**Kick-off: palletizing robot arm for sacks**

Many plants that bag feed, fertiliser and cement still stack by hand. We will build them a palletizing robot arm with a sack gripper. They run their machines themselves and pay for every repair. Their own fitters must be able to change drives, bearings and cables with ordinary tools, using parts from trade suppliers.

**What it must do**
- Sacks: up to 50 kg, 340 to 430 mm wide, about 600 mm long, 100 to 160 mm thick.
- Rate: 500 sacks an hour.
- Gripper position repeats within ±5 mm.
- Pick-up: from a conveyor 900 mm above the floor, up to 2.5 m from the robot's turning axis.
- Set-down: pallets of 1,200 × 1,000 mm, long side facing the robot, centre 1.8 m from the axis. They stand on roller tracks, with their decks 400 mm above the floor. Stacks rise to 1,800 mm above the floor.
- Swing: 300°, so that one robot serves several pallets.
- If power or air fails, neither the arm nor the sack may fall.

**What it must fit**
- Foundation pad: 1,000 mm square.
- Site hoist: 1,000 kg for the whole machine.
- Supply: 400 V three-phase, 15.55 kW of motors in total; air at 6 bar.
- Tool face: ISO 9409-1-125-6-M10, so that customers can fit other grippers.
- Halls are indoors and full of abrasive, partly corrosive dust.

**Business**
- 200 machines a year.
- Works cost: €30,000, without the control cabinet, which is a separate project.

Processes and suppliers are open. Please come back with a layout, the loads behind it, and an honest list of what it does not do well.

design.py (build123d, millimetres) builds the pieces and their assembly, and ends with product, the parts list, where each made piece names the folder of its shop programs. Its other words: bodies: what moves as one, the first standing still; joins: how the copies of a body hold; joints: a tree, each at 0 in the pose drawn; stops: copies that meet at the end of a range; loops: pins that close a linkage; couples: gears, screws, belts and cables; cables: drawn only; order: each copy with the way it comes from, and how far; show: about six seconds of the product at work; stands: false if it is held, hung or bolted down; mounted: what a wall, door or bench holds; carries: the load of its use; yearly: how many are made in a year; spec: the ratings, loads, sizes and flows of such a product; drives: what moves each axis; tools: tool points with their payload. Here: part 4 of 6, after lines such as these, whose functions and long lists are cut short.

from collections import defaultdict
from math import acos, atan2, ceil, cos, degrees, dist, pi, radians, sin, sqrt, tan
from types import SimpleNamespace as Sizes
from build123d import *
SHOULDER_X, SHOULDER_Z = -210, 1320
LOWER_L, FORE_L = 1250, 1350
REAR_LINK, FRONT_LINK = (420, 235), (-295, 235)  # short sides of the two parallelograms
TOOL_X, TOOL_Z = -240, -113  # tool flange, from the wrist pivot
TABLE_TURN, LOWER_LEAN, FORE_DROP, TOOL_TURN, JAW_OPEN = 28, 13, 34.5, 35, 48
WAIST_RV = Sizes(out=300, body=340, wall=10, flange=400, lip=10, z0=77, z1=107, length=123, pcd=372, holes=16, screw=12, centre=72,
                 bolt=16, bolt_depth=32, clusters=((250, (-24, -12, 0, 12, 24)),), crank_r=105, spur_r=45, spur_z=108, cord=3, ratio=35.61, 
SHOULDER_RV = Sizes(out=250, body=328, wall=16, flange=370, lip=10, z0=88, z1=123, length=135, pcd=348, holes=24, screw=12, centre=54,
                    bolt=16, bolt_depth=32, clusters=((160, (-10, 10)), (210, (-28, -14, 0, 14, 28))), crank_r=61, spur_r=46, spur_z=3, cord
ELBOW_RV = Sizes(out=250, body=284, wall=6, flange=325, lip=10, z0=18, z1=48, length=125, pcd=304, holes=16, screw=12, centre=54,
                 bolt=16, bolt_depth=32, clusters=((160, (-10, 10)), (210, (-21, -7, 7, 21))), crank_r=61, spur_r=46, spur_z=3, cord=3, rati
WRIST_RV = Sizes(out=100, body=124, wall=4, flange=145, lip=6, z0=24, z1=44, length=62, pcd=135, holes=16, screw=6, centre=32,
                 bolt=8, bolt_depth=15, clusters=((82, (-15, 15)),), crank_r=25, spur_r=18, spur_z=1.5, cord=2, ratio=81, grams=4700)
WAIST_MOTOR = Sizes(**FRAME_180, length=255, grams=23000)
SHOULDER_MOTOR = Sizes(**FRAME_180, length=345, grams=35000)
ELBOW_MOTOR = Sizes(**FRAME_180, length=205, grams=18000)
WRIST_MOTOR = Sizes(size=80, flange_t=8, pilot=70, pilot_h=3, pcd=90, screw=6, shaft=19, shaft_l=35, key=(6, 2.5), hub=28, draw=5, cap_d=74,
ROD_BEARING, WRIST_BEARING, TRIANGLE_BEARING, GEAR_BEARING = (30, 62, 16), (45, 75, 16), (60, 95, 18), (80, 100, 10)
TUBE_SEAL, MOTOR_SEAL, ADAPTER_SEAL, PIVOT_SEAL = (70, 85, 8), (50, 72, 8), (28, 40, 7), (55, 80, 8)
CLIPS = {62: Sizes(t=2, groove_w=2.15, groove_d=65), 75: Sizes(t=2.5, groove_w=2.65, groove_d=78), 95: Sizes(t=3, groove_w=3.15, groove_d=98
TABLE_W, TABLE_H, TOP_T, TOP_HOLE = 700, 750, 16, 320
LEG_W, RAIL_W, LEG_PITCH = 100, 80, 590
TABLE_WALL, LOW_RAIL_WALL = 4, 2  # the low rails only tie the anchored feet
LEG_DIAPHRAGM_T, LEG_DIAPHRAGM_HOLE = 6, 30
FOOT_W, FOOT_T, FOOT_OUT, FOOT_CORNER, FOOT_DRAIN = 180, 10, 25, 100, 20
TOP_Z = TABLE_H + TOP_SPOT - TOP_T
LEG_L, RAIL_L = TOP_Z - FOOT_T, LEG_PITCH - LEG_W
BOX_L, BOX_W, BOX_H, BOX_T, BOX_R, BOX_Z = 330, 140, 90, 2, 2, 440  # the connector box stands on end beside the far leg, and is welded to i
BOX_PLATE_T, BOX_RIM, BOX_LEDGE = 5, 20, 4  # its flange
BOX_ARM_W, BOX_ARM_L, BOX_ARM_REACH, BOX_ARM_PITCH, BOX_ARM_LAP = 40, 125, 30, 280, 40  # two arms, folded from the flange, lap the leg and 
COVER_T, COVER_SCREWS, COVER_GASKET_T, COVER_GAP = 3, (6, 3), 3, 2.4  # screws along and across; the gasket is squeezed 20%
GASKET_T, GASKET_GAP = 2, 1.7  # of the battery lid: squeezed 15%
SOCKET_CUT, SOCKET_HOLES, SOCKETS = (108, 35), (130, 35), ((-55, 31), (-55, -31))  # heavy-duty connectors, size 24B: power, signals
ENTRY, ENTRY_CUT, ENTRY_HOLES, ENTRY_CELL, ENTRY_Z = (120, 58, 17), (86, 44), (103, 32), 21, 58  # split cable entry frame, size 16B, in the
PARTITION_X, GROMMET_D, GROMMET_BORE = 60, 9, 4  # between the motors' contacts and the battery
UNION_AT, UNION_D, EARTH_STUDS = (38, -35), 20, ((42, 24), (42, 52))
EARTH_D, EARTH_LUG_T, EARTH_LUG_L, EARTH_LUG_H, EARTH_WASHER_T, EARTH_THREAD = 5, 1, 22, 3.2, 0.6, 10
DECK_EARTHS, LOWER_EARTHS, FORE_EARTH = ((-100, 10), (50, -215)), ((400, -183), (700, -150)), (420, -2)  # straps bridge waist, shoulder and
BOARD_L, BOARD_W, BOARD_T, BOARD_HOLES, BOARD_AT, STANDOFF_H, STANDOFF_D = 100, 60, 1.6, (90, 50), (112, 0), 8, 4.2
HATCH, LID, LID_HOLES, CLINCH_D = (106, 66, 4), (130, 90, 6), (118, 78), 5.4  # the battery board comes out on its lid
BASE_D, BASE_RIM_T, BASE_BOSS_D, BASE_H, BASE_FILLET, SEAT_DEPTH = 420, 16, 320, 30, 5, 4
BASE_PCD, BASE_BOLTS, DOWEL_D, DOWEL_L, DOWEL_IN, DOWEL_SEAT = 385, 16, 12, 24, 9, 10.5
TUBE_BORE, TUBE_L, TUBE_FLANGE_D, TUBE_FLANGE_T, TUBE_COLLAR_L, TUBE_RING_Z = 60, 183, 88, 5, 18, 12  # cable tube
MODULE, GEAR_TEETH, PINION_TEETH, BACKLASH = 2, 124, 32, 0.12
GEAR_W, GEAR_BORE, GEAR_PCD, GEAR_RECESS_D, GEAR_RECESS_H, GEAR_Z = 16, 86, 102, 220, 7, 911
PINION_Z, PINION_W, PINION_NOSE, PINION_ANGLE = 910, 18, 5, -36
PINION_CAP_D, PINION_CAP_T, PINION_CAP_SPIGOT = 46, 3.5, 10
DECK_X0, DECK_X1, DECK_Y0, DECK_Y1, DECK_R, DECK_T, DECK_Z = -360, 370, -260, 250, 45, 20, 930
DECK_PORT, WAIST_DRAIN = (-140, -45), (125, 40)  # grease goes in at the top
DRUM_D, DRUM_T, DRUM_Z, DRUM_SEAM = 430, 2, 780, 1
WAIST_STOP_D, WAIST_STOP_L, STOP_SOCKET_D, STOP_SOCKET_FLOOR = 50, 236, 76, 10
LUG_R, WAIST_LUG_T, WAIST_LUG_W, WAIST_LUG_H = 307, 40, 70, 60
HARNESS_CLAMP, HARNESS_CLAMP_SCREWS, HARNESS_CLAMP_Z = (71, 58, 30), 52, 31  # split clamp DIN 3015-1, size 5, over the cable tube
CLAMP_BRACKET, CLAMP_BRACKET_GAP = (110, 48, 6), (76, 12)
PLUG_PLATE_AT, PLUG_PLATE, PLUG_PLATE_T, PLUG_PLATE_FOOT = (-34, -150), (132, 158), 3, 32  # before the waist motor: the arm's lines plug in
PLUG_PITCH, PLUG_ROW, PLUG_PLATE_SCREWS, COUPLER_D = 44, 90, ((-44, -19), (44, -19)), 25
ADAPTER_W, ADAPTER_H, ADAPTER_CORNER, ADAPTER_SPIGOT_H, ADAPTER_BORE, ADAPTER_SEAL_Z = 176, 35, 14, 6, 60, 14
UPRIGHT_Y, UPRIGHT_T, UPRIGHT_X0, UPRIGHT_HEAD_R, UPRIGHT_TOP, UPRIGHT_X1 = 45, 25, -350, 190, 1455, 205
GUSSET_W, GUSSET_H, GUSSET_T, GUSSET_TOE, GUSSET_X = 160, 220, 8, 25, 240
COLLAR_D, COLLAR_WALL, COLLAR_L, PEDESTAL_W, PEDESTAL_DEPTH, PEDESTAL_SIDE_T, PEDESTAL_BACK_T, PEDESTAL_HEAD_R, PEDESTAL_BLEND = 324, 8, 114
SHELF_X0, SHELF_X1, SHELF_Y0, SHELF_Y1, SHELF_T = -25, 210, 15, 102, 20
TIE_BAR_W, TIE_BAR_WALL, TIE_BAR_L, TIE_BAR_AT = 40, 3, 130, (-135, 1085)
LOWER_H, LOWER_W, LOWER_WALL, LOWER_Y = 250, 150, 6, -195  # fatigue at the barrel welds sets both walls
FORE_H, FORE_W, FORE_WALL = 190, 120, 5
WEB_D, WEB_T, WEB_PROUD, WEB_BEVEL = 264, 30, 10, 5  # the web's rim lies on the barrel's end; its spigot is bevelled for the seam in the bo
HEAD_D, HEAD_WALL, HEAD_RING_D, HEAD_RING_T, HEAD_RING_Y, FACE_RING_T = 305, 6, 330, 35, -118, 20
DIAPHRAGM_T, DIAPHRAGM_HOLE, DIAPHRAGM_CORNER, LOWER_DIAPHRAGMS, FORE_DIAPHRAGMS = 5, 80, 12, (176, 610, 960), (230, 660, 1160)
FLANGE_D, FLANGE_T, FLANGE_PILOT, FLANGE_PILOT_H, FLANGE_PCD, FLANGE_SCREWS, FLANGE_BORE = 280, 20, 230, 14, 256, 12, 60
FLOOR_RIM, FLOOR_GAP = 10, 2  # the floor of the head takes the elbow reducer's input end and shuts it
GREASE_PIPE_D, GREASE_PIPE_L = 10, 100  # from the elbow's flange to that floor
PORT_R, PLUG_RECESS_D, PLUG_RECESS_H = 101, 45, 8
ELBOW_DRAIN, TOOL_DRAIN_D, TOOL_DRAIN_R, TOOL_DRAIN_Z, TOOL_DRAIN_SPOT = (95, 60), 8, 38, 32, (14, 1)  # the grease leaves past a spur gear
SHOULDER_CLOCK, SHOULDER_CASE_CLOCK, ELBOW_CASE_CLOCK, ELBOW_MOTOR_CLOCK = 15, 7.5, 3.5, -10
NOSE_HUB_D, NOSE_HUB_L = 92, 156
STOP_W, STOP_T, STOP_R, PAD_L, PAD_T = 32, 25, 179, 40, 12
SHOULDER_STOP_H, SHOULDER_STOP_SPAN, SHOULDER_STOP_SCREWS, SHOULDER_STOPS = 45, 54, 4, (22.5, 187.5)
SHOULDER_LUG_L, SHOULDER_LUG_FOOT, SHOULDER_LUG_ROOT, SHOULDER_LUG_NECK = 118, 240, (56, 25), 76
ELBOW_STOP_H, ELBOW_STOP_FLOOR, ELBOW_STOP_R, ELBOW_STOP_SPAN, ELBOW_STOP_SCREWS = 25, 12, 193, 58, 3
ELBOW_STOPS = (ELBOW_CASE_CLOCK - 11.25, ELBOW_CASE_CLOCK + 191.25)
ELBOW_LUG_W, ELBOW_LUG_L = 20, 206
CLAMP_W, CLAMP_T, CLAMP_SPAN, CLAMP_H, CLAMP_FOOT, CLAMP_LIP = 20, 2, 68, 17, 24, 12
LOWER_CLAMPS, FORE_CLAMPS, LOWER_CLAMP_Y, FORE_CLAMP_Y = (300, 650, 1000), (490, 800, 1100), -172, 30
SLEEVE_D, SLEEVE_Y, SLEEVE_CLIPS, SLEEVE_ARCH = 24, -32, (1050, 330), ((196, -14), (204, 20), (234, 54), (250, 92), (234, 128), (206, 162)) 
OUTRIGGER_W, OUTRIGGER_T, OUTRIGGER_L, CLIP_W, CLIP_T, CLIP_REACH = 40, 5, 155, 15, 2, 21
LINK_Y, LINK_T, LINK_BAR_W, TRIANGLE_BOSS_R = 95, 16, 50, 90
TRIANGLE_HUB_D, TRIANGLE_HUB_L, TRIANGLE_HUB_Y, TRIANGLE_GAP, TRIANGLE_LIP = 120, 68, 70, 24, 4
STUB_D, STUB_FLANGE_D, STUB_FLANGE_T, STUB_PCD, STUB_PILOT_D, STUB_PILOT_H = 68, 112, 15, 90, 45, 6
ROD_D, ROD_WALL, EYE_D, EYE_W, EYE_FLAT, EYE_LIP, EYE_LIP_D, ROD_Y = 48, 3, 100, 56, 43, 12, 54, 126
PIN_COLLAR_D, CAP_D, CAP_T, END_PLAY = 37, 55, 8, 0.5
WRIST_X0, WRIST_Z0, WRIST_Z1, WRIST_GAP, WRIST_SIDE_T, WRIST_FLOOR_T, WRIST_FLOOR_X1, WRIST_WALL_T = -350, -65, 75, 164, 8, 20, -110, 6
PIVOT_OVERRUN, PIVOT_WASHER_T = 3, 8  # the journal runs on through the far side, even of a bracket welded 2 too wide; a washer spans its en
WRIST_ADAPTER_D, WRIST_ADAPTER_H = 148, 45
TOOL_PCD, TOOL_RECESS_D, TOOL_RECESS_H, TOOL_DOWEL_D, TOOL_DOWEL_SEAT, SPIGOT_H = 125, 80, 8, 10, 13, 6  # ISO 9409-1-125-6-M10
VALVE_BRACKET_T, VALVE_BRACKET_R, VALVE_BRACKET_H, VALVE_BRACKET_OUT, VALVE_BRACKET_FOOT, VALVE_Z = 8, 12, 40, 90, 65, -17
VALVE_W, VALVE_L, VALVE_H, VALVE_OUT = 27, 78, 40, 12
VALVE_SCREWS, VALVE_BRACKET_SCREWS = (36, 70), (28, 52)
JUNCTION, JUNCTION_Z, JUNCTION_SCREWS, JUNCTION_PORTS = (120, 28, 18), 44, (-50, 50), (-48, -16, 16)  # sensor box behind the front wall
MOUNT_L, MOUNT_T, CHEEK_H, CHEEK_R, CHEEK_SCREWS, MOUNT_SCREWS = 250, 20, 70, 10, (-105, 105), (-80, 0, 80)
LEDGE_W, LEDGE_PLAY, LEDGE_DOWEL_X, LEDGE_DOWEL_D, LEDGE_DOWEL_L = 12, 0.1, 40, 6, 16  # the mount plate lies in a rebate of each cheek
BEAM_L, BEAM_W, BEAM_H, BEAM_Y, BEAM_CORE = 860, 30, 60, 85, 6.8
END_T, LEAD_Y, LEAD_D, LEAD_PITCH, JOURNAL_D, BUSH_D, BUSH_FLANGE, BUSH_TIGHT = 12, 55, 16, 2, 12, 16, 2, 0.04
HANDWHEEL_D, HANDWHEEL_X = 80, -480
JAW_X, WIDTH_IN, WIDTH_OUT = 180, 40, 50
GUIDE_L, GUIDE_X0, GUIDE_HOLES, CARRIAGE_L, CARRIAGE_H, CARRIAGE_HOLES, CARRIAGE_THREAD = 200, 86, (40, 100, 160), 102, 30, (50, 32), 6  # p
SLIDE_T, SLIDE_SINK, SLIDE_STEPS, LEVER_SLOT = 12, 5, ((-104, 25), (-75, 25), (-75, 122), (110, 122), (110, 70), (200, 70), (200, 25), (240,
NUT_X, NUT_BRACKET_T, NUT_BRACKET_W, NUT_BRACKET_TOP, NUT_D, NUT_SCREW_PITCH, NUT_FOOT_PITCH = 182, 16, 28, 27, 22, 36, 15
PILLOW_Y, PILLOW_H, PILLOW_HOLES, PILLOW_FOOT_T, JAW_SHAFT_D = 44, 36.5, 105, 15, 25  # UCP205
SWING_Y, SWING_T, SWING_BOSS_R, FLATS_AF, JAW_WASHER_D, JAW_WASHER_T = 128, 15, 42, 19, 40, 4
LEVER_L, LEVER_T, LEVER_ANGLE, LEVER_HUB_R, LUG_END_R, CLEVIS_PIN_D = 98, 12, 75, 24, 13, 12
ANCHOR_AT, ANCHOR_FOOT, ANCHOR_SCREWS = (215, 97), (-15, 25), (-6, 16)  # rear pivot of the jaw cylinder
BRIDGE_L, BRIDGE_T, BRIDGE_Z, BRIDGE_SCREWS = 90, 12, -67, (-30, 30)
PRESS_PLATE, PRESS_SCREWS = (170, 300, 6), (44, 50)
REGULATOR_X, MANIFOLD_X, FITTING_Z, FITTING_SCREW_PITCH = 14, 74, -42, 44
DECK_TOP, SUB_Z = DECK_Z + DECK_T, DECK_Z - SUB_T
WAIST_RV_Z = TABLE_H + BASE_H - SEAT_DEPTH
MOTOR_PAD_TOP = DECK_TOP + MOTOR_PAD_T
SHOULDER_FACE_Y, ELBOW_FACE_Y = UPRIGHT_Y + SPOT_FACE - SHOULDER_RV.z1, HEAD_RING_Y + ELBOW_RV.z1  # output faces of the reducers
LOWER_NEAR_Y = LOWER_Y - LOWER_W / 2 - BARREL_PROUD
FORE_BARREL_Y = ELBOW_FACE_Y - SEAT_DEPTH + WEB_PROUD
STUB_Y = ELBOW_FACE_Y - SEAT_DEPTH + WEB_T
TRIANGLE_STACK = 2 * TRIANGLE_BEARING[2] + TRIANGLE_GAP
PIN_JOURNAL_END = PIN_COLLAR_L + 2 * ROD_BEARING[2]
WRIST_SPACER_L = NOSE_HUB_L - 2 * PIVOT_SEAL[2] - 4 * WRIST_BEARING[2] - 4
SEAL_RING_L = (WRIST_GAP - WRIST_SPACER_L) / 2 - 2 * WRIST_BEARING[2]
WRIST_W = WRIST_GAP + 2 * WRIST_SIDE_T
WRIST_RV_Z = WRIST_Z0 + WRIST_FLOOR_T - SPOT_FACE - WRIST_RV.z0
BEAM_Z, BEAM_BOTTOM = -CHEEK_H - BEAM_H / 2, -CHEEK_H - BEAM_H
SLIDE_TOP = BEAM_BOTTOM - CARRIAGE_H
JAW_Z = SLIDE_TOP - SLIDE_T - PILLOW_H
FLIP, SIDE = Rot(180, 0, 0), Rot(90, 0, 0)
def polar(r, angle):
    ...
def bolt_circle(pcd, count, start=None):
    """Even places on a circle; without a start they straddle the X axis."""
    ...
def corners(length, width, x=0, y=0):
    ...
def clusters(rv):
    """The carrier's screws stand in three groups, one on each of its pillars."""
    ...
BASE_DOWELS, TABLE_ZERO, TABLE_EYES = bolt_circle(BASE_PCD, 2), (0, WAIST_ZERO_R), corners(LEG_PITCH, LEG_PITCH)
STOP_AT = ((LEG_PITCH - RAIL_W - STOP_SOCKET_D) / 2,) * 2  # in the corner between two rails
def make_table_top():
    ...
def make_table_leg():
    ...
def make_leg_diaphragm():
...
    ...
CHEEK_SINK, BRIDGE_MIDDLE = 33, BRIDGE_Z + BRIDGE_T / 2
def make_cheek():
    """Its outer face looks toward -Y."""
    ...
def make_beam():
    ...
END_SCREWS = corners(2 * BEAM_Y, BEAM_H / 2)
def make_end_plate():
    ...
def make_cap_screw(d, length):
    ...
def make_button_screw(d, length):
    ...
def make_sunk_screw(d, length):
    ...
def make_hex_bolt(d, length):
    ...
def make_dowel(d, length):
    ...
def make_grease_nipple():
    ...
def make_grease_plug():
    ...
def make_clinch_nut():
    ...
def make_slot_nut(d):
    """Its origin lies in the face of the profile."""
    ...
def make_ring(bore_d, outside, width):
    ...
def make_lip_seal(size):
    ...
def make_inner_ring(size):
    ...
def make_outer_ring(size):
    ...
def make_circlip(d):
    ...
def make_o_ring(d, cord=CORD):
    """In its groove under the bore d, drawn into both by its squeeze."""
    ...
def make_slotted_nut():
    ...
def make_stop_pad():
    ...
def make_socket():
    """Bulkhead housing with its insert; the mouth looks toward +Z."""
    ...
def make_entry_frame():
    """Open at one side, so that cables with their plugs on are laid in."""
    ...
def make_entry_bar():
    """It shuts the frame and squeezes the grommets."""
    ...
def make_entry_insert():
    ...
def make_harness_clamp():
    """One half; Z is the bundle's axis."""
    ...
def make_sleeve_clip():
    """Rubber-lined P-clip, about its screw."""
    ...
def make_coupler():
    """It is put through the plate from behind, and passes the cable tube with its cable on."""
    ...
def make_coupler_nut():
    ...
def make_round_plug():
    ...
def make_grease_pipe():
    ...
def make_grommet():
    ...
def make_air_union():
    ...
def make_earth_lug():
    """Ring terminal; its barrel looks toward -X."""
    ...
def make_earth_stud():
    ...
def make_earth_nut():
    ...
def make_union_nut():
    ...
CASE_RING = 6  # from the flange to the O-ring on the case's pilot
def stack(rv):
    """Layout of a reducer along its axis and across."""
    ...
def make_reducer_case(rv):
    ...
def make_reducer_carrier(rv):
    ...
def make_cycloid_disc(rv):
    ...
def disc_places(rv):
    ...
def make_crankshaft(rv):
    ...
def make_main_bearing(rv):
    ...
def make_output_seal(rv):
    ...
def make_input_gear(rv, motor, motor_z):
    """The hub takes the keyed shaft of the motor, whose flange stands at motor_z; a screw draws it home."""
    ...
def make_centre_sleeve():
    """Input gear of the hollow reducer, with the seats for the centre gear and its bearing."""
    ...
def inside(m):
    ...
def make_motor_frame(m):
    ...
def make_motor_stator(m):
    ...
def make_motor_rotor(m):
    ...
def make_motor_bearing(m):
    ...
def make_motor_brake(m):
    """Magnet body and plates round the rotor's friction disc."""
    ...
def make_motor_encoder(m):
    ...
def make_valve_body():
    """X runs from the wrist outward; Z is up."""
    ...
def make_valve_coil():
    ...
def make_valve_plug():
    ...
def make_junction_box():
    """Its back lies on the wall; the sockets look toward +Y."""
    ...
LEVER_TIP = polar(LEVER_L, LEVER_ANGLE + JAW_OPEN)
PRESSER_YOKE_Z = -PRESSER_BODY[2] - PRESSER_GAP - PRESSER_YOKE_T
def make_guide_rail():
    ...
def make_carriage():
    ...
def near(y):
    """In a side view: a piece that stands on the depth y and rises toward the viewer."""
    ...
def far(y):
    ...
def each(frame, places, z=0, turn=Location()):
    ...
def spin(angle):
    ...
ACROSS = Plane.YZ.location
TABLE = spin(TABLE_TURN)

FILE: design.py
QUARTERS = [TABLE * spin(90 * k) for k in range(4)]
BOX_BACK = BOX_H + BOX_PLATE_T
BOX_AT = (RAIL_L / 2 + BOX_ARM_Y, RAIL_L / 2 + BOX_ARM_LAP - BOX_ARM_L + BOX_BACK)
BOX = TABLE * Plane((*BOX_AT, BOX_Z), x_dir=(0, 0, 1), z_dir=(0, -1, 0)).location
BATTERY, PARTITION = BOX * Pos(*BOARD_AT, -BOX_T - GASKET_GAP) * spin(-90), BOX * Pos(PARTITION_X - BOX_T / 2, 0, 0) * ACROSS
COVER, BOX_ENTRY, WAIST_CLAMP = BOX * Pos(0, 0, BOX_BACK + COVER_GAP), BOX * BOX_MOUTH, Pos(0, 0, DECK_TOP + HARNESS_CLAMP_Z)  # entry and clamp are the two ends of the waist's twist
COVER_SEATS = each(COVER, BOX_SCREWS, COVER_T)  # toothed washers under the first two screws earth the cover

BULKHEAD = Pos(*PLUG_PLATE_AT, DECK_TOP)
COUPLINGS = {name: BULKHEAD * Pos(x, PLUG_PLATE_T, z) * SIDE for name, (x, z, d) in PLUG_HOLES.items()}
POWER_COUPLINGS, SIGNAL_COUPLINGS = list(COUPLINGS.values())[:2], list(COUPLINGS.values())[2:5]
UNIONS = [BOX * Pos(*UNION_AT) * FLIP, COUPLINGS["air"] * Pos(0, 0, PLUG_PLATE_T)]
WAIST, WAIST_CASE = Pos(0, 0, WAIST_RV_Z), Pos(0, 0, WAIST_RV_Z) * spin(PINION_ANGLE)
WAIST_STOP, WAIST_LUG = TABLE * Pos(*STOP_AT, TOP_Z - RAIL_W), Pos(-LUG_R, 0, DECK_Z) * FLIP
WAIST_DRIVE = Pos(*PINION_AT, MOTOR_PAD_TOP + ADAPTER_H)
WAIST_STATOR, WAIST_ROTOR = WAIST_DRIVE * spin(180), WAIST_DRIVE * spin(PINION_ANGLE + 180 / PINION_TEETH)
GEAR, PINION = spin(PINION_ANGLE), WAIST_ROTOR * Pos(0, 0, PINION_Z - MOTOR_PAD_TOP - ADAPTER_H)

SHOULDER = Pos(SHOULDER_X, 0, SHOULDER_Z) * SIDE
LOWER = SHOULDER * spin(90 + LOWER_LEAN)
SHOULDER_CASE, SHOULDER_OUT = SHOULDER * spin(SHOULDER_CASE_CLOCK) * far(SHOULDER_FACE_Y), SHOULDER * spin(SHOULDER_CLOCK) * far(SHOULDER_FACE_Y)
SHOULDER_WEB = SHOULDER_OUT * Pos(0, 0, SEAT_DEPTH) * FLIP
SHOULDER_FLANGE = SHOULDER * far(UPRIGHT_Y + UPRIGHT_T + FACE_RING_T)
SHOULDER_DRIVE = SHOULDER_FLANGE * Pos(0, 0, FLANGE_T)
SHOULDER_BLOCKS = [SHOULDER * spin(a) * near(SHOULDER_FACE_Y + SHOULDER_RV.z0) for a in SHOULDER_STOPS]
SHOULDER_LUG = LOWER * Pos(STOP_R, 0, 0) * far(LOWER_Y + LOWER_W / 2)

HEAD = LOWER * Pos(LOWER_L, 0, 0)
ELBOW = Pos(HEAD.position) * SIDE
FORE = ELBOW * spin(180 + FORE_DROP)
ELBOW_CASE, ELBOW_OUT = HEAD * spin(ELBOW_CASE_CLOCK) * near(ELBOW_FACE_Y), FORE * near(ELBOW_FACE_Y)
ELBOW_WEB = ELBOW_OUT * Pos(0, 0, SEAT_DEPTH) * FLIP
ELBOW_FLANGE = ELBOW * spin(ELBOW_MOTOR_CLOCK) * near(LOWER_NEAR_Y)
ELBOW_DRIVE, HEAD_FLOOR = ELBOW_FLANGE * Pos(0, 0, FLANGE_T), ELBOW * spin(ELBOW_MOTOR_CLOCK) * near(ELBOW_FACE_Y - ELBOW_RV.length)
GREASE_PIPE = HEAD_FLOOR * Pos(*FLANGE_PORT, FLOOR_BACK)
ELBOW_BLOCKS = [HEAD * spin(a) * far(ELBOW_FACE_Y - ELBOW_RV.z0) for a in ELBOW_STOPS]
ELBOW_LUG, FLANGES = FORE * Pos(STOP_R, 0, 0), [SHOULDER_FLANGE, ELBOW_FLANGE]
STUB, HUB = FORE * far(STUB_Y), ELBOW * far(TRIANGLE_HUB_Y + TRIANGLE_HUB_L / 2)

NOSE = FORE * Pos(FORE_L, 0, 0)
WRIST = Pos(NOSE.position)
PIVOT = WRIST * SIDE
WRIST_CASE = WRIST * Pos(TOOL_X, 0, WRIST_RV_Z)
WRIST_OUT, WRIST_CAP = WRIST_CASE * spin(TOOL_TURN), WRIST_CASE * Pos(0, 0, WRIST_RV.z1)
WRIST_DRIVE = WRIST_CAP * Pos(0, 0, WRIST_ADAPTER_H)
WALLS = [WRIST * Pos(x, 0, WALL_MIDDLE) * ACROSS for x in (WRIST_X0, WRIST_FLOOR_X1 - WRIST_WALL_T)]
SENSOR_BOX = WRIST * Pos(WRIST_X0 + WRIST_WALL_T, 0, JUNCTION_Z) * ACROSS
VALVE_BRACKET = WRIST * Plane((WRIST_X0, 0, VALVE_Z), x_dir=(0, 1, 0), z_dir=(-1, 0, 0)).location
AIR_VALVE = WRIST * Pos(WRIST_X0 - VALVE_OUT, -VALVE_W / 2, VALVE_Z) * spin(180)
PIVOT_SIDES = [PIVOT, PIVOT * FLIP]
PIVOT_BEARINGS = [side * Pos(0, 0, WRIST_SPACER_L / 2 + k * WRIST_BEARING[2]) for side in PIVOT_SIDES for k in (0, 1)]
HUB_SIDES = [HUB * FLIP, HUB]

PINS = [SHOULDER * Pos(*REAR_LINK), ELBOW * Pos(*REAR_LINK), ELBOW * Pos(*FRONT_LINK), PIVOT * Pos(*FRONT_LINK)]
REAR_ROD, FRONT_ROD = PINS[0] * spin(90 + LOWER_LEAN), PINS[2] * spin(180 + FORE_DROP)
EYES = [rod * end * far(ROD_Y - EYE_W / 2) for rod, length in ((REAR_ROD, LOWER_L), (FRONT_ROD, FORE_L)) for end in (Location(), Pos(length, 0, 0) * spin(180))]
ROD_BEARINGS = [eye * Pos(0, 0, EYE_LIP + k * ROD_BEARING[2]) for eye in EYES for k in (0, 1)]
ON_LOWER, ON_FORE = [link * Pos(0, -depth / 2, 0) for link, depth in ((LOWER, LOWER_H), (FORE, FORE_H))]
ON_BACK = lambda back, x, y: back * Plane((x, 0, -y), x_dir=(0, 0, 1), z_dir=(0, -1, 0)).location
CLAMPS = [ON_BACK(back, x, y) for back, xs, y in ((ON_LOWER, LOWER_CLAMPS, LOWER_CLAMP_Y), (ON_FORE, FORE_CLAMPS, FORE_CLAMP_Y)) for x in xs]
OUTRIGGER = ON_BACK(ON_LOWER, SLEEVE_CLIPS[0], CLIP_Y)
SLEEVE_ENDS = [OUTRIGGER * Pos(0, 0, OUTRIGGER_T), ON_BACK(ON_FORE, SLEEVE_CLIPS[1], CLIP_Y)]
# Earth points: from the socket and on, in the box; then in and out on turntable and lower arm, and in on the forearm.
EARTHS = [*each(BOX, EARTH_STUDS, BOX_T), *each(Location(), DECK_EARTHS, DECK_TOP, spin(180)),
          *[ON_BACK(ON_LOWER, *place) * spin(s * 90) for place, s in zip(LOWER_EARTHS, (-1, 1))], ON_BACK(ON_FORE, *FORE_EARTH) * spin(-90)]

TOOL = WRIST * Pos(TOOL_X, 0, TOOL_Z) * spin(TOOL_TURN)
HALVES = [TOOL, TOOL * spin(180)]  # right, left
CHEEKS = [half * Pos(0, -BEAM_Y, 0) for half in HALVES]
GUIDES = [half * Pos(GUIDE_X0, s * BEAM_Y, BEAM_BOTTOM) * FLIP for half in HALVES for s in (1, -1)]
SLIDES = [half * Pos(JAW_X, 0, SLIDE_TOP - SLIDE_T) for half in HALVES]
JAWS = [half * Pos(JAW_X, 0, JAW_Z) * SIDE for half in HALVES]
OPENED = [jaw * spin(JAW_OPEN) for jaw in JAWS]
LEVERS = [jaw * spin(LEVER_ANGLE) for jaw in OPENED]
INSERTS = [lever * side for lever in LEVERS for side in (near(-PILLOW_Y), far(PILLOW_Y))]
SWING_ARMS = [jaw * near(y) for jaw in OPENED for y in (-SWING_Y, SWING_Y + SWING_T)]
SHAFT_ENDS = [lever * side for lever in LEVERS for side in (near(-SWING_Y - SWING_T), far(SWING_Y + SWING_T))]
CYLINDER_ANGLE = degrees(atan2(LEVER_TIP[1] - ANCHOR_AT[1], LEVER_TIP[0] - ANCHOR_AT[0]))
CYLINDERS = [jaw * Pos(*ANCHOR_AT) * spin(CYLINDER_ANGLE) * Plane((0, 0, 0), x_dir=(0, -1, 0), z_dir=(1, 0, 0)).location for jaw in JAWS]
CLEVISES = [jaw * Pos(*p) for jaw in JAWS for p in (ANCHOR_AT, LEVER_TIP)]
LEAD = TOOL * Pos(0, LEAD_Y, BEAM_Z) * Rot(0, 90, 0)
HANDWHEEL = LEAD * Pos(0, 0, HANDWHEEL_X) * FLIP
INWARD = lambda s, x: TOOL * Plane((s * x, LEAD_Y, BEAM_Z), x_dir=(0, -s, 0), z_dir=(-s, 0, 0)).location
NUTS = [INWARD(s, JAW_X + NUT_X - NUT_BRACKET_T / 2) for s in (1, -1)]
ENDS = [half * Pos(BEAM_L / 2 + END_T, 0, BEAM_Z) * ACROSS for half in HALVES]
PRESSER = TOOL * Pos(0, 0, BRIDGE_Z)
PRESS = PRESSER * Pos(0, 0, PRESSER_YOKE_Z - PRESS_PLATE[2])
REGULATOR, MANIFOLD, PRESSER_VALVE, GRIPPER_BOX = [cheek * Pos(x, -BEAM_W / 2, FITTING_Z) * SIDE for cheek in CHEEKS for x in (REGULATOR_X, MANIFOLD_X)]

# Grease goes in at each reducer's motor side and leaves at its output side: waist, shoulder, elbow, wrist.
INLETS = [Pos(*DECK_PORT, DECK_TOP), SHOULDER_DRIVE * Pos(*FLANGE_PORT), GREASE_PIPE * Pos(0, 0, GREASE_PIPE_L), WRIST_DRIVE * Pos(*ADAPTER_PORT)]
OUTLETS = [TABLE * Pos(*polar(*WAIST_DRAIN), TABLE_H) * FLIP, SHOULDER_WEB * Pos(0, 0, WEB_T - PLUG_RECESS_H), ELBOW_WEB * Pos(*polar(*ELBOW_DRAIN), WEB_T), TOOL * TOOL_PORT,
           HEAD_FLOOR * Pos(*FLOOR_PORTS[1], FLOOR_BACK)]


def free_screws(rv, frame, blocks):
    """The case screws of a reducer that carry no stop block."""
    taken = [p.position for block in blocks for p in each(block, stop_screws(rv))]
    return [p for p in each(frame, bolt_circle(rv.pcd, rv.holes), rv.z0, FLIP) if min((p.position - q).length for q in taken) > 1]


def case_seal(rv, case):
    return case * Pos(0, 0, rv.z1 + CASE_RING) * make_o_ring(rv.body, rv.cord)


def pads(lug, width, length):
    return [lug * Pos(0, -s * width / 2, length - PAD_L / 2) * Rot(s * 90, 0, 0) for s in (1, -1)]


PADS = [*pads(SHOULDER_LUG, STOP_W, SHOULDER_LUG_L), *pads(WAIST_LUG, WAIST_LUG_W, WAIST_LUG_H), *pads(ELBOW_LUG, ELBOW_LUG_W, ELBOW_LUG_L / 2), *pads(ELBOW_LUG * FLIP, ELBOW_LUG_W, ELBOW_LUG_L / 2)]


def copies(piece, places):
    return [place * piece for place in places]


def main_bearings(rv, case):
    return copies(make_main_bearing(rv), [case * Pos(0, 0, z) for z in (stack(rv).z0 - stack(rv).bearing, stack(rv).z1)])


def discs(rv, out):
    return copies(make_cycloid_disc(rv), [out * p for p in disc_places(rv)])


def cranks(rv, out):
    return copies(make_crankshaft(rv), each(out, stack(rv).cranks))


def motor_bearings(m, drive):
    return copies(make_motor_bearing(m), [drive * Pos(0, 0, z) for z in (inside(m).front, inside(m).rear)])


def draw_screw(out, rv, motor, length):
    return out * Pos(0, 0, rv.spur_z + motor.draw + 1) * FLIP * make_cap_screw(motor.draw, length)


def rise(frame, to):
    return (frame.inverse() * to).position.Z


if __name__ == "__main__":
    cap, button, sunk = make_cap_screw, make_button_screw, make_sunk_screw
    assembly = Compound(children=[
        TABLE * Pos(0, 0, TOP_Z) * make_table_top(),  # Table top-1
        *copies(make_table_leg(), [q * Pos(LEG_PITCH / 2, LEG_PITCH / 2, FOOT_T) * Rot(0, -90, 0) for q in QUARTERS]),  # Table leg
        *copies(make_leg_diaphragm(), each(TABLE, TABLE_EYES, TOP_Z - RAIL_W + (TABLE_WALL - LEG_DIAPHRAGM_T) / 2)),  # Leg diaphragm
        *copies(make_table_rail(), [q * Pos(0, LEG_PITCH / 2, TOP_Z - RAIL_W / 2) * Rot(-90, 0, 0) for q in QUARTERS]),  # Table rail
        *copies(make_low_rail(), [q * Pos(0, LEG_PITCH / 2, FOOT_T + RAIL_W / 2) * Rot(-90, 0, 0) for q in QUARTERS]),  # Low rail
        *copies(make_table_foot(), [q * Pos(LEG_PITCH / 2 + FOOT_OUT, LEG_PITCH / 2 + FOOT_OUT, 0) for q in QUARTERS]),  # Table foot
        WAIST_STOP * make_stop_socket(),  # Stop socket-1
        WAIST_STOP * Pos(0, 0, STOP_SOCKET_FLOOR) * make_waist_stop(),  # Waist stop-1
        WAIST_STOP * FLIP * cap(12, 30),  # Waist stop screw-1
        BOX * Pos(0, 0, BOX_H) * make_box_plate(),  # Box plate-1
        BOX * Pos(0, 0, BOX_BACK + (COVER_GAP - COVER_GASKET_T) / 2) * make_box_gasket(),  # Box gasket-1
        COVER * make_box_cover(),  # Box cover-1
        BOX * make_connector_box(),  # Connector box-1
        PARTITION * make_box_partition(),  # Box partition-1
        PARTITION * Pos(*GROMMET_AT) * make_grommet(),  # Grommet-1
        *copies(cap(5, 12), [place * Pos(0, 0, EARTH_WASHER_T * (k < 2)) for k, place in enumerate(COVER_SEATS)]),  # Box screw
        BOX_ENTRY * make_entry_frame(),  # Entry frame-1
        BOX_ENTRY * make_entry_bar(),  # Entry bar-1
        BOX_ENTRY * make_entry_insert(),  # Entry insert-1
        *copies(cap(4, 22), each(BOX_ENTRY, ENTRY_SCREWS, ENTRY[2])),  # Entry screw
        BOX * Pos(*SOCKETS[0]) * FLIP * make_socket(),  # Power socket-1
        BOX * Pos(*SOCKETS[1]) * FLIP * make_socket(),  # Signal socket-1
        *copies(cap(4, 8), each(BOX, SOCKET_SCREWS, -4, FLIP)),  # Socket screw
        *copies(make_clinch_nut(), each(BOX, SOCKET_SCREWS + LID_SCREWS, BOX_T) + each(BOX_ENTRY, ENTRY_SCREWS, -BOX_T, FLIP)),  # Clinch nut
        *copies(make_air_union(), UNIONS),  # Air union
        *copies(make_union_nut(), [union * Pos(0, 0, -t) * FLIP for union, t in zip(UNIONS, (BOX_T, PLUG_PLATE_T))]),  # Union nut
        *copies(make_earth_stud(), each(BOX, EARTH_STUDS)),  # Earth stud
        *copies(make_earth_lug(), EARTHS),  # Earth lug
        *copies(make_ring(EARTH_D + 0.3, 10, EARTH_WASHER_T), [earth * Pos(0, 0, EARTH_LUG_T) for earth in EARTHS] + COVER_SEATS[:2]),  # Earth lock washer
        *copies(make_earth_nut(), [earth * Pos(0, 0, EARTH_LUG_T + EARTH_WASHER_T) for earth in EARTHS[:2]]),  # Earth nut
        *copies(cap(EARTH_D, 8), [earth * Pos(0, 0, EARTH_LUG_T + EARTH_WASHER_T) for earth in EARTHS[2:]]),  # Earth screw
        BATTERY * make_battery_lid(),  # Battery lid-1
        BATTERY * Pos(0, 0, BOX_T + (GASKET_GAP - GASKET_T) / 2) * make_lid_gasket(),  # Lid gasket-1
        *copies(button(4, 8), each(BATTERY, corners(*LID_HOLES), 0, FLIP)),  # Lid screw
        *copies(make_ring(3, STANDOFF_D, STANDOFF_H), each(BATTERY, corners(*BOARD_HOLES))),  # Standoff
        BATTERY * Pos(0, 0, STANDOFF_H) * make_battery_board(),  # Battery board-1
        *copies(cap(3, 6), each(BATTERY, corners(*BOARD_HOLES), STANDOFF_H + BOARD_T)),  # Board screw

        TABLE * Pos(0, 0, TABLE_H) * make_base_flange(),  # Base flange-1
        *copies(make_hex_bolt(16, 30), each(TABLE, bolt_circle(BASE_PCD, BASE_BOLTS), TABLE_H + BASE_RIM_T)),  # Base bolt
        *copies(make_dowel(DOWEL_D, DOWEL_L), each(TABLE, BASE_DOWELS, TABLE_H - DOWEL_IN)),  # Base dowel
        WAIST * Pos(0, 0, -TUBE_FLANGE_T) * make_cable_tube(),  # Cable tube-1
        WAIST * Pos(0, 0, TUBE_RING_Z - TUBE_FLANGE_T) * make_o_ring(WAIST_RV.centre),  # Tube ring-1
        *copies(cap(16, 55), each(TABLE, clusters(WAIST_RV), TABLE_H, FLIP)),  # Waist carrier screw
        WAIST_CASE * make_reducer_case(WAIST_RV),  # Waist reducer case-1
        case_seal(WAIST_RV, WAIST),  # Waist case seal-1
        WAIST * TABLE * make_reducer_carrier(WAIST_RV),  # Waist reducer carrier-1
        *main_bearings(WAIST_RV, WAIST),  # Waist main bearing
        *discs(WAIST_RV, WAIST * TABLE),  # Waist cycloid disc
        *cranks(WAIST_RV, WAIST * TABLE),  # Waist crankshaft
        WAIST * Pos(0, 0, WAIST_RV.lip) * make_output_seal(WAIST_RV),  # Waist output seal-1
        WAIST * GEAR * make_centre_sleeve(),  # Waist input gear-1
        GEAR * Pos(0, 0, GEAR_Z) * make_centre_gear(),  # Centre gear-1
        *copies(cap(6, 20), each(GEAR, GEAR_SCREWS, GEAR_Z + GEAR_W - GEAR_RECESS_H)),  # Gear screw
        Pos(0, 0, DECK_Z) * make_outer_ring(GEAR_BEARING),  # Gear bearing outer-1
        Pos(0, 0, DECK_Z) * make_inner_ring(GEAR_BEARING),  # Gear bearing inner-1

        Pos(0, 0, DECK_Z) * make_deck(),  # Deck-1
        Pos(0, 0, SUB_Z) * make_deck_frame(),  # Deck frame-1
        WAIST_CASE * Pos(0, 0, WAIST_RV.z1) * make_seat_ring(),  # Seat ring-1
        Pos(0, 0, DRUM_Z) * spin(60) * make_drum(),  # Drum-1
        WAIST_LUG * make_waist_lug(),  # Waist lug-1
        Pos(*PINION_AT, DECK_TOP) * make_motor_pad(),  # Motor pad-1
        Pos(0, HARNESS_CLAMP[1] / 2 + CLAMP_BRACKET[2], DECK_TOP) * SIDE * make_gland_bracket(),  # Gland bracket-1
        *copies(make_harness_clamp(), [WAIST_CLAMP, WAIST_CLAMP * spin(180)]),  # Harness clamp
        *copies(cap(6, 65), each(Pos(0, -HARNESS_CLAMP[1] / 2, DECK_TOP) * SIDE, CLAMP_BRACKET_HOLES)),  # Harness clamp screw
        BULKHEAD * make_plug_plate(),  # Plug plate-1
        *copies(cap(6, 12), each(BULKHEAD, PLUG_PLATE_SCREWS, PLUG_PLATE_T)),  # Plug plate screw
        *copies(make_coupler(), POWER_COUPLINGS),  # Power coupler
        *copies(make_coupler(), SIGNAL_COUPLINGS),  # Signal coupler
        *copies(make_coupler_nut(), [coupling * Pos(0, 0, PLUG_PLATE_T) for coupling in POWER_COUPLINGS + SIGNAL_COUPLINGS]),  # Coupler nut
        *copies(make_round_plug(), POWER_COUPLINGS),  # Power plug
        *copies(make_round_plug(), SIGNAL_COUPLINGS),  # Signal plug
        SHOULDER * near(UPRIGHT_Y + UPRIGHT_T) * make_upright(),  # Upright-1
        Pos(GUSSET_X, UPRIGHT_Y + UPRIGHT_T, DECK_TOP) * ACROSS * make_gusset(),  # Gusset-1
        SHOULDER * far(UPRIGHT_Y + UPRIGHT_T) * make_motor_collar(),  # Motor collar-1
        *copies(make_pedestal_side(), [Pos(SHOULDER_X + x, UPRIGHT_Y + UPRIGHT_T, DECK_TOP) * ACROSS for x in (-PEDESTAL_W / 2, PEDESTAL_W / 2 - PEDESTAL_SIDE_T)]),  # Pedestal side
        SHOULDER * near(UPRIGHT_Y + UPRIGHT_T + PEDESTAL_DEPTH + PEDESTAL_BACK_T) * make_pedestal_back(),  # Pedestal back-1
        Pos((SHELF_X0 + SHELF_X1) / 2, (SHELF_Y0 + SHELF_Y1) / 2, UPRIGHT_TOP) * make_post_shelf(),  # Post shelf-1
        PINS[0] * near(LINK_Y) * make_rear_post(),  # Rear post-1
        Pos(TIE_BAR_AT[0], UPRIGHT_Y - TIE_BAR_W / 2, TIE_BAR_AT[1]) * make_harness_bar(),  # Harness bar-1
        Pos(0, 0, DECK_TOP) * FLIP * make_lip_seal(TUBE_SEAL),  # Tube seal-1
        *copies(cap(12, 45), each(WAIST_CASE, WAIST_CASE_SCREWS, WAIST_RV.z0, FLIP)),  # Waist case screw
        Pos(*PINION_AT, MOTOR_PAD_TOP) * make_waist_adapter(),  # Waist adapter-1
        PINION * make_waist_pinion(),  # Waist pinion-1
        PINION * FLIP * make_pinion_cap(),  # Pinion cap-1
        PINION * FLIP * Pos(0, 0, PINION_CAP_T) * sunk(8, 35),  # Pinion screw-1
        *copies(cap(12, 70), each(WAIST_DRIVE, MOTOR_SCREWS, WAIST_MOTOR.flange_t)),  # Waist motor screw
        WAIST_STATOR * make_motor_frame(WAIST_MOTOR),  # Waist motor frame-1
        WAIST_STATOR * make_motor_stator(WAIST_MOTOR),  # Waist motor stator-1
        WAIST_ROTOR * make_motor_rotor(WAIST_MOTOR),  # Waist motor rotor-1
        *motor_bearings(WAIST_MOTOR, WAIST_STATOR),  # Waist motor bearing
        WAIST_STATOR * make_motor_brake(WAIST_MOTOR),  # Waist brake-1
        WAIST_STATOR * make_motor_encoder(WAIST_MOTOR),  # Waist encoder-1
        *copies(make_lip_seal(MOTOR_SEAL), [Pos(*PINION_AT, MOTOR_PAD_TOP + ADAPTER_SEAL_Z) * FLIP, SHOULDER_FLANGE * Pos(0, 0, MOTOR_SEAL[2] - FLANGE_PILOT_H) * FLIP, HEAD_FLOOR * Pos(0, 0, FLOOR_BACK) * FLIP]),  # Motor seal

        SHOULDER_CASE * make_reducer_case(SHOULDER_RV),  # Shoulder reducer case-1
        case_seal(SHOULDER_RV, SHOULDER_CASE),  # Shoulder case seal-1
        SHOULDER_OUT * make_reducer_carrier(SHOULDER_RV),  # Shoulder reducer carrier-1
        *main_bearings(SHOULDER_RV, SHOULDER_CASE),  # Shoulder main bearing
        *discs(SHOULDER_RV, SHOULDER_OUT),  # Shoulder cycloid disc
        *cranks(SHOULDER_RV, SHOULDER_OUT),  # Shoulder crankshaft
        SHOULDER_CASE * Pos(0, 0, SHOULDER_RV.lip) * make_output_seal(SHOULDER_RV),  # Shoulder output seal-1
        SHOULDER * far(SHOULDER_FACE_Y) * make_input_gear(SHOULDER_RV, SHOULDER_MOTOR, rise(SHOULDER_OUT, SHOULDER_DRIVE)),  # Shoulder input gear-1
        draw_screw(SHOULDER_OUT, SHOULDER_RV, SHOULDER_MOTOR, 110),  # Shoulder gear screw-1
        *copies(cap(12, 55), free_screws(SHOULDER_RV, SHOULDER_CASE, SHOULDER_BLOCKS)),  # Shoulder case screw
        *copies(make_shoulder_stop(), SHOULDER_BLOCKS),  # Shoulder stop

        *copies(cap(12, 100), [p for block in SHOULDER_BLOCKS for p in each(block, stop_screws(SHOULDER_RV), SHOULDER_STOP_H)]),  # Shoulder stop screw
        *copies(make_face_ring(), [f * Pos(0, 0, -FACE_RING_T) for f in FLANGES]),  # Face ring
        SHOULDER_FLANGE * make_motor_flange(),  # Motor flange-1
        ELBOW_FLANGE * make_elbow_flange(),  # Elbow flange-1
        SHOULDER_FLANGE * Pos(0, 0, ORING_Z) * make_o_ring(FLANGE_PILOT),  # Flange seal-1
        *copies(cap(10, 35), [p for f in FLANGES for p in each(f, FLANGE_HOLES, FLANGE_T)]),  # Flange screw
        *copies(cap(12, 35), [p for f in FLANGES for p in each(f, MOTOR_SCREWS, FLANGE_T + ELBOW_MOTOR.flange_t)]),  # Motor screw
        *copies(make_grease_nipple(), INLETS),  # Grease nipple
        *copies(make_grease_plug(), OUTLETS),  # Grease plug
        SHOULDER_DRIVE * make_motor_frame(SHOULDER_MOTOR),  # Shoulder motor frame-1
        SHOULDER_DRIVE * make_motor_stator(SHOULDER_MOTOR),  # Shoulder motor stator-1
        SHOULDER_DRIVE * make_motor_rotor(SHOULDER_MOTOR),  # Shoulder motor rotor-1
        *motor_bearings(SHOULDER_MOTOR, SHOULDER_DRIVE),  # Shoulder motor bearing
        SHOULDER_DRIVE * make_motor_brake(SHOULDER_MOTOR),  # Shoulder brake-1
        SHOULDER_DRIVE * make_motor_encoder(SHOULDER_MOTOR),  # Shoulder encoder-1

        LOWER * near(LOWER_Y + LOWER_W / 2) * make_lower_arm_far_side(),  # Lower arm far side-1
        LOWER * near(LOWER_Y - LOWER_W / 2 + LOWER_WALL) * make_lower_arm_near_side(),  # Lower arm near side-1
        LOWER * Pos(0, LOWER_H / 2, -LOWER_Y) * SIDE * make_lower_arm_front(),  # Lower arm front-1
        LOWER * Pos(0, LOWER_WALL - LOWER_H / 2, -LOWER_Y) * SIDE * make_lower_arm_back(),  # Lower arm back-1
        *copies(make_lower_diaphragm(), [LOWER * Pos(x, 0, -LOWER_Y) * Rot(0, 90, 0) for x in LOWER_DIAPHRAGMS]),  # Lower diaphragm
        LOWER * far(LOWER_NEAR_Y) * make_shoulder_barrel(),  # Shoulder barrel-1
        SHOULDER_WEB * make_shoulder_web(),  # Shoulder web-1
        *copies(cap(16, 55), [*each(SHOULDER_WEB, clusters(SHOULDER_RV), WEB_T), *each(ELBOW_WEB, clusters(ELBOW_RV), WEB_T)]),  # Web screw
        SHOULDER_LUG * Pos(-STOP_T / 2, 0, 0) * ACROSS * make_shoulder_lug(),  # Shoulder lug-1
        *copies(make_stop_pad(), PADS),  # Stop pad
        HEAD * far(LOWER_NEAR_Y) * make_head_barrel(),  # Head barrel-1
        HEAD * spin(ELBOW_CASE_CLOCK) * far(HEAD_RING_Y - HEAD_RING_T) * make_head_ring(),  # Head ring-1
        HEAD_FLOOR * make_head_floor(),  # Head floor-1
        HEAD_FLOOR * Pos(0, 0, -FLOOR_RIM / 2) * make_o_ring(FLOOR_RING_D),  # Floor seal-1
        GREASE_PIPE * make_grease_pipe(),  # Grease pipe-1
        OUTRIGGER * make_outrigger(),  # Outrigger-1
        *copies(make_sleeve_clip(), SLEEVE_ENDS),  # Sleeve clip
        *copies(make_cable_clamp(), CLAMPS),  # Cable clamp
        *copies(button(5, 8), [clamp * Pos(0, 0, CLAMP_T) for clamp in CLAMPS] + [clip * Pos(0, 0, CLIP_T) for clip in SLEEVE_ENDS]),  # Clamp screw

        ELBOW_CASE * make_reducer_case(ELBOW_RV),  # Elbow reducer case-1
        case_seal(ELBOW_RV, ELBOW_CASE),  # Elbow case seal-1
        ELBOW_OUT * make_reducer_carrier(ELBOW_RV),  # Elbow reducer carrier-1
        *main_bearings(ELBOW_RV, ELBOW_CASE),  # Elbow main bearing
        *discs(ELBOW_RV, ELBOW_OUT),  # Elbow cycloid disc
        *cranks(ELBOW_RV, ELBOW_OUT),  # Elbow crankshaft
        ELBOW_CASE * Pos(0, 0, ELBOW_RV.lip) * make_output_seal(ELBOW_RV),  # Elbow output seal-1
        ELBOW * spin(ELBOW_MOTOR_CLOCK) * near(ELBOW_FACE_Y) * make_input_gear(ELBOW_RV, ELBOW_MOTOR, rise(ELBOW_OUT, ELBOW_DRIVE)),  # Elbow input gear-1
        draw_screw(ELBOW_OUT, ELBOW_RV, ELBOW_MOTOR, 150),  # Elbow gear screw-1
        *copies(cap(12, 50), free_screws(ELBOW_RV, ELBOW_CASE, ELBOW_BLOCKS)),  # Elbow case screw
        *copies(make_elbow_stop(), ELBOW_BLOCKS),  # Elbow stop
        *copies(cap(12, 60), [p for block in ELBOW_BLOCKS for p in each(block, stop_screws(ELBOW_RV), ELBOW_STOP_FLOOR)]),  # Elbow stop screw
        ELBOW_DRIVE * make_motor_frame(ELBOW_MOTOR),  # Elbow motor frame-1
        ELBOW_DRIVE * make_motor_stator(ELBOW_MOTOR),  # Elbow motor stator-1
        ELBOW_DRIVE * make_motor_rotor(ELBOW_MOTOR),  # Elbow motor rotor-1
        *motor_bearings(ELBOW_MOTOR, ELBOW_DRIVE),  # Elbow motor bearing
        ELBOW_DRIVE * make_motor_brake(ELBOW_MOTOR),  # Elbow brake-1
        ELBOW_DRIVE * make_motor_encoder(ELBOW_MOTOR),  # Elbow encoder-1

        *copies(make_forearm_side(), [FORE * near(y) for y in (FORE_W / 2, -FORE_INSIDE / 2)]),  # Forearm side
        FORE * Pos(0, FORE_H / 2, 0) * SIDE * make_forearm_bottom(),  # Forearm bottom-1
        FORE * Pos(0, FORE_WALL - FORE_H / 2, 0) * SIDE * make_forearm_top(),  # Forearm top-1
        NOSE * spin(-90) * near(FORE_INSIDE / 2) * make_forearm_nose(),  # Forearm nose-1
        *copies(make_forearm_diaphragm(), [FORE * Pos(x, 0, 0) * Rot(0, 90, 0) for x in FORE_DIAPHRAGMS]),  # Forearm diaphragm
        FORE * far(FORE_BARREL_Y) * make_forearm_barrel(),  # Forearm barrel-1
        ELBOW_WEB * make_elbow_web(),  # Elbow web-1
        ELBOW_LUG * near(ELBOW_LUG_L / 2) * make_elbow_lug(),  # Elbow lug-1
        NOSE * make_nose_hub(),  # Nose hub-1

        STUB * make_stub_shaft(),  # Stub shaft-1
        *copies(cap(10, 30), each(STUB, STUB_SCREWS, STUB_FLANGE_T)),  # Stub screw
        ELBOW * near(LINK_Y) * make_triangle(),  # Triangle-1
        HUB * make_triangle_hub(),  # Triangle hub-1
        *copies(make_circlip(TRIANGLE_BEARING[1]), [side * Pos(0, 0, TRIANGLE_GAP / 2 - CLIPS[TRIANGLE_BEARING[1]].t) for side in HUB_SIDES]),  # Triangle circlip
        *copies(make_outer_ring(TRIANGLE_BEARING), [side * Pos(0, 0, TRIANGLE_GAP / 2) for side in HUB_SIDES]),  # Triangle bearing outer
        *copies(make_inner_ring(TRIANGLE_BEARING), [side * Pos(0, 0, TRIANGLE_GAP / 2) for side in HUB_SIDES]),  # Triangle bearing inner
        HUB * Pos(0, 0, -TRIANGLE_GAP / 2) * make_triangle_spacer(),  # Triangle spacer-1
        HUB * Pos(0, 0, TRIANGLE_STACK / 2) * make_triangle_washer(),  # Triangle washer-1
        HUB * Pos(0, 0, TRIANGLE_STACK / 2 + CAP_T) * sunk(10, 30),  # Triangle screw-1
        *copies(make_rod_pin(), [pin * far(LINK_Y) for pin in PINS]),  # Rod pin
        *copies(make_pin_cap(), [pin * near(LINK_Y - LINK_T) for pin in PINS]),  # Pin cap
        *copies(sunk(8, 25), [pin * near(LINK_Y - LINK_T - CAP_T) for pin in PINS]),  # Pin cap screw
        *copies(make_pin_washer(), [pin * far(LINK_Y + PIN_JOURNAL_END) for pin in PINS]),  # Pin washer
        *copies(sunk(8, 25), [pin * far(LINK_Y + PIN_JOURNAL_END + CAP_T) for pin in PINS]),  # Pin washer screw
        REAR_ROD * near(ROD_Y) * Rot(0, 90, 0) * make_rear_rod(),  # Rear rod-1
        FRONT_ROD * near(ROD_Y) * Rot(0, 90, 0) * make_front_rod(),  # Front rod-1
        *copies(make_rod_eye(), EYES),  # Rod eye
        *copies(make_outer_ring(ROD_BEARING), ROD_BEARINGS),  # Rod bearing outer
        *copies(make_inner_ring(ROD_BEARING), ROD_BEARINGS),  # Rod bearing inner
        *copies(make_circlip(ROD_BEARING[1]), [eye * Pos(0, 0, EYE_CLIP_Z) for eye in EYES]),  # Eye circlip

        *copies(make_wrist_side(), [PIVOT * near(y) for y in (-WRIST_GAP / 2, WRIST_W / 2)]),  # Wrist side
        WRIST * Pos(TOOL_X, 0, WRIST_Z0) * make_wrist_floor(),  # Wrist floor-1
        WALLS[0] * make_wrist_front_wall(),  # Wrist front wall-1
        WALLS[1] * make_wrist_rear_wall(),  # Wrist rear wall-1
        PINS[3] * near(LINK_Y) * make_wrist_horn(),  # Wrist horn-1
        PIVOT * far(-WRIST_W / 2) * make_wrist_shaft(),  # Wrist shaft-1
        PIVOT * far(WRIST_W / 2) * make_wrist_washer(),  # Wrist washer-1
        PIVOT * far(WRIST_W / 2 + PIVOT_WASHER_T) * make_slotted_nut(),  # Wrist nut-1
        PIVOT * near(WRIST_SPACER_L / 2) * make_wrist_spacer(),  # Wrist spacer-1
        *copies(make_seal_ring(), [side * Pos(0, 0, WRIST_GAP / 2 - SEAL_RING_L) for side in PIVOT_SIDES]),  # Seal ring
        *copies(make_lip_seal(PIVOT_SEAL), [side * Pos(0, 0, NOSE_HUB_L / 2) * FLIP for side in PIVOT_SIDES]),  # Pivot seal
        *copies(make_circlip(WRIST_BEARING[1]), [side * Pos(0, 0, WRIST_SPACER_L / 2 - CLIPS[WRIST_BEARING[1]].t) for side in PIVOT_SIDES]),  # Pivot circlip
        *copies(make_outer_ring(WRIST_BEARING), PIVOT_BEARINGS),  # Pivot bearing outer
        *copies(make_inner_ring(WRIST_BEARING), PIVOT_BEARINGS),  # Pivot bearing inner
        WRIST_CASE * make_reducer_case(WRIST_RV),  # Wrist reducer case-1
        case_seal(WRIST_RV, WRIST_CASE),  # Wrist case seal-1
        WRIST_OUT * make_reducer_carrier(WRIST_RV),  # Wrist reducer carrier-1
        *main_bearings(WRIST_RV, WRIST_CASE),  # Wrist main bearing
        *discs(WRIST_RV, WRIST_OUT),  # Wrist cycloid disc
        *cranks(WRIST_RV, WRIST_OUT),  # Wrist crankshaft
        WRIST_CASE * Pos(0, 0, WRIST_RV.lip) * make_output_seal(WRIST_RV),  # Wrist output seal-1
        WRIST_CASE * make_input_gear(WRIST_RV, WRIST_MOTOR, rise(WRIST_CASE, WRIST_DRIVE)),  # Wrist input gear-1
        draw_screw(WRIST_OUT, WRIST_RV, WRIST_MOTOR, 60),  # Wrist gear screw-1
        WRIST_CAP * make_wrist_adapter(),  # Wrist adapter-1
        WRIST_CAP * Pos(0, 0, ADAPTER_ROOF + ADAPTER_SEAL[2]) * FLIP * make_lip_seal(ADAPTER_SEAL),  # Adapter seal-1
        *copies(cap(6, 80), each(WRIST_DRIVE, WRIST_CASE_SCREWS)),  # Wrist case screw
        *copies(cap(6, 20), each(WRIST_DRIVE, SMALL_MOTOR_SCREWS, WRIST_MOTOR.flange_t)),  # Wrist motor screw
        WRIST_DRIVE * make_motor_frame(WRIST_MOTOR),  # Wrist motor frame-1
        WRIST_DRIVE * make_motor_stator(WRIST_MOTOR),  # Wrist motor stator-1
        WRIST_DRIVE * make_motor_rotor(WRIST_MOTOR),  # Wrist motor rotor-1
        *motor_bearings(WRIST_MOTOR, WRIST_DRIVE),  # Wrist motor bearing
        WRIST_DRIVE * make_motor_brake(WRIST_MOTOR),  # Wrist brake-1
        WRIST_DRIVE * make_motor_encoder(WRIST_MOTOR),  # Wrist encoder-1
        VALVE_BRACKET * make_valve_bracket(),  # Valve bracket-1
        *copies(cap(6, 16), each(VALVE_BRACKET, [(x, 0) for x in VALVE_BRACKET_SCREWS], VALVE_BRACKET_T)),  # Valve bracket screw
        AIR_VALVE * make_valve_body(),  # Valve body-1
        AIR_VALVE * make_valve_coil(),  # Valve coil-1
        AIR_VALVE * make_valve_plug(),  # Valve plug-1
        *copies(cap(4, 35), [WRIST * Pos(WRIST_X0 - x, -VALVE_W, VALVE_Z) * SIDE for x in VALVE_SCREWS]),  # Valve screw
        SENSOR_BOX * make_junction_box(),  # Junction box-1
        *copies(button(4, 12), each(WALLS[0], WALL_HOLES, 0, FLIP)),  # Junction screw

        TOOL * make_tool_flange(),  # Tool flange-1
        *copies(cap(8, 40), each(TOOL, clusters(WRIST_RV), TOOL_SINK, FLIP)),  # Tool flange screw
        TOOL * Pos(*TOOL_DOWEL, -12) * make_dowel(TOOL_DOWEL_D, 24),  # Tool dowel-1
        TOOL * make_mount_plate(),  # Mount plate-1
        *copies(cap(10, 40), each(TOOL, TOOL_SCREWS, -MOUNT_T, FLIP)),  # Mount screw
        *copies(make_cheek(), CHEEKS),  # Cheek
        *copies(make_dowel(LEDGE_DOWEL_D, LEDGE_DOWEL_L), [cheek * Pos(*LEDGE_DOWEL, -MOUNT_T - LEDGE_DOWEL_SEAT) for cheek in CHEEKS]),  # Cheek dowel
        *copies(cap(8, 25), [cheek * Pos(x, 10 - BEAM_W / 2, -MOUNT_T / 2) * SIDE for cheek in CHEEKS for x in MOUNT_SCREWS]),  # Cheek side screw
        *copies(cap(8, 45), [cheek * Pos(x, 0, -CHEEK_SINK) for cheek in CHEEKS for x in CHEEK_SCREWS]),  # Cheek screw
        *copies(make_beam(), [cheek * Pos(0, 0, BEAM_Z) for cheek in CHEEKS]),  # Beam
        *copies(make_slot_nut(8), [cheek * Pos(x, 0, -CHEEK_H) for cheek in CHEEKS for x in CHEEK_SCREWS]),  # Slot nut M8
        *copies(make_slot_nut(5), [guide * Pos(x, 0, 0) for guide in GUIDES for x in GUIDE_HOLES]),  # Slot nut M5
        *copies(make_guide_rail(), GUIDES),  # Guide rail
        *copies(make_carriage(), [guide * Pos(JAW_X - GUIDE_X0, 0, 0) for guide in GUIDES]),  # Carriage
        *copies(cap(5, 16), [guide * Pos(x, 0, 9) for guide in GUIDES for x in GUIDE_HOLES]),  # Rail screw
        *copies(make_end_plate(), [TOOL * Pos(x, 0, BEAM_Z) * ACROSS for x in (BEAM_L / 2, -BEAM_L / 2 - END_T)]),  # End plate
        *copies(cap(8, 30), [p for end in ENDS for p in each(end, END_SCREWS)]),  # End screw
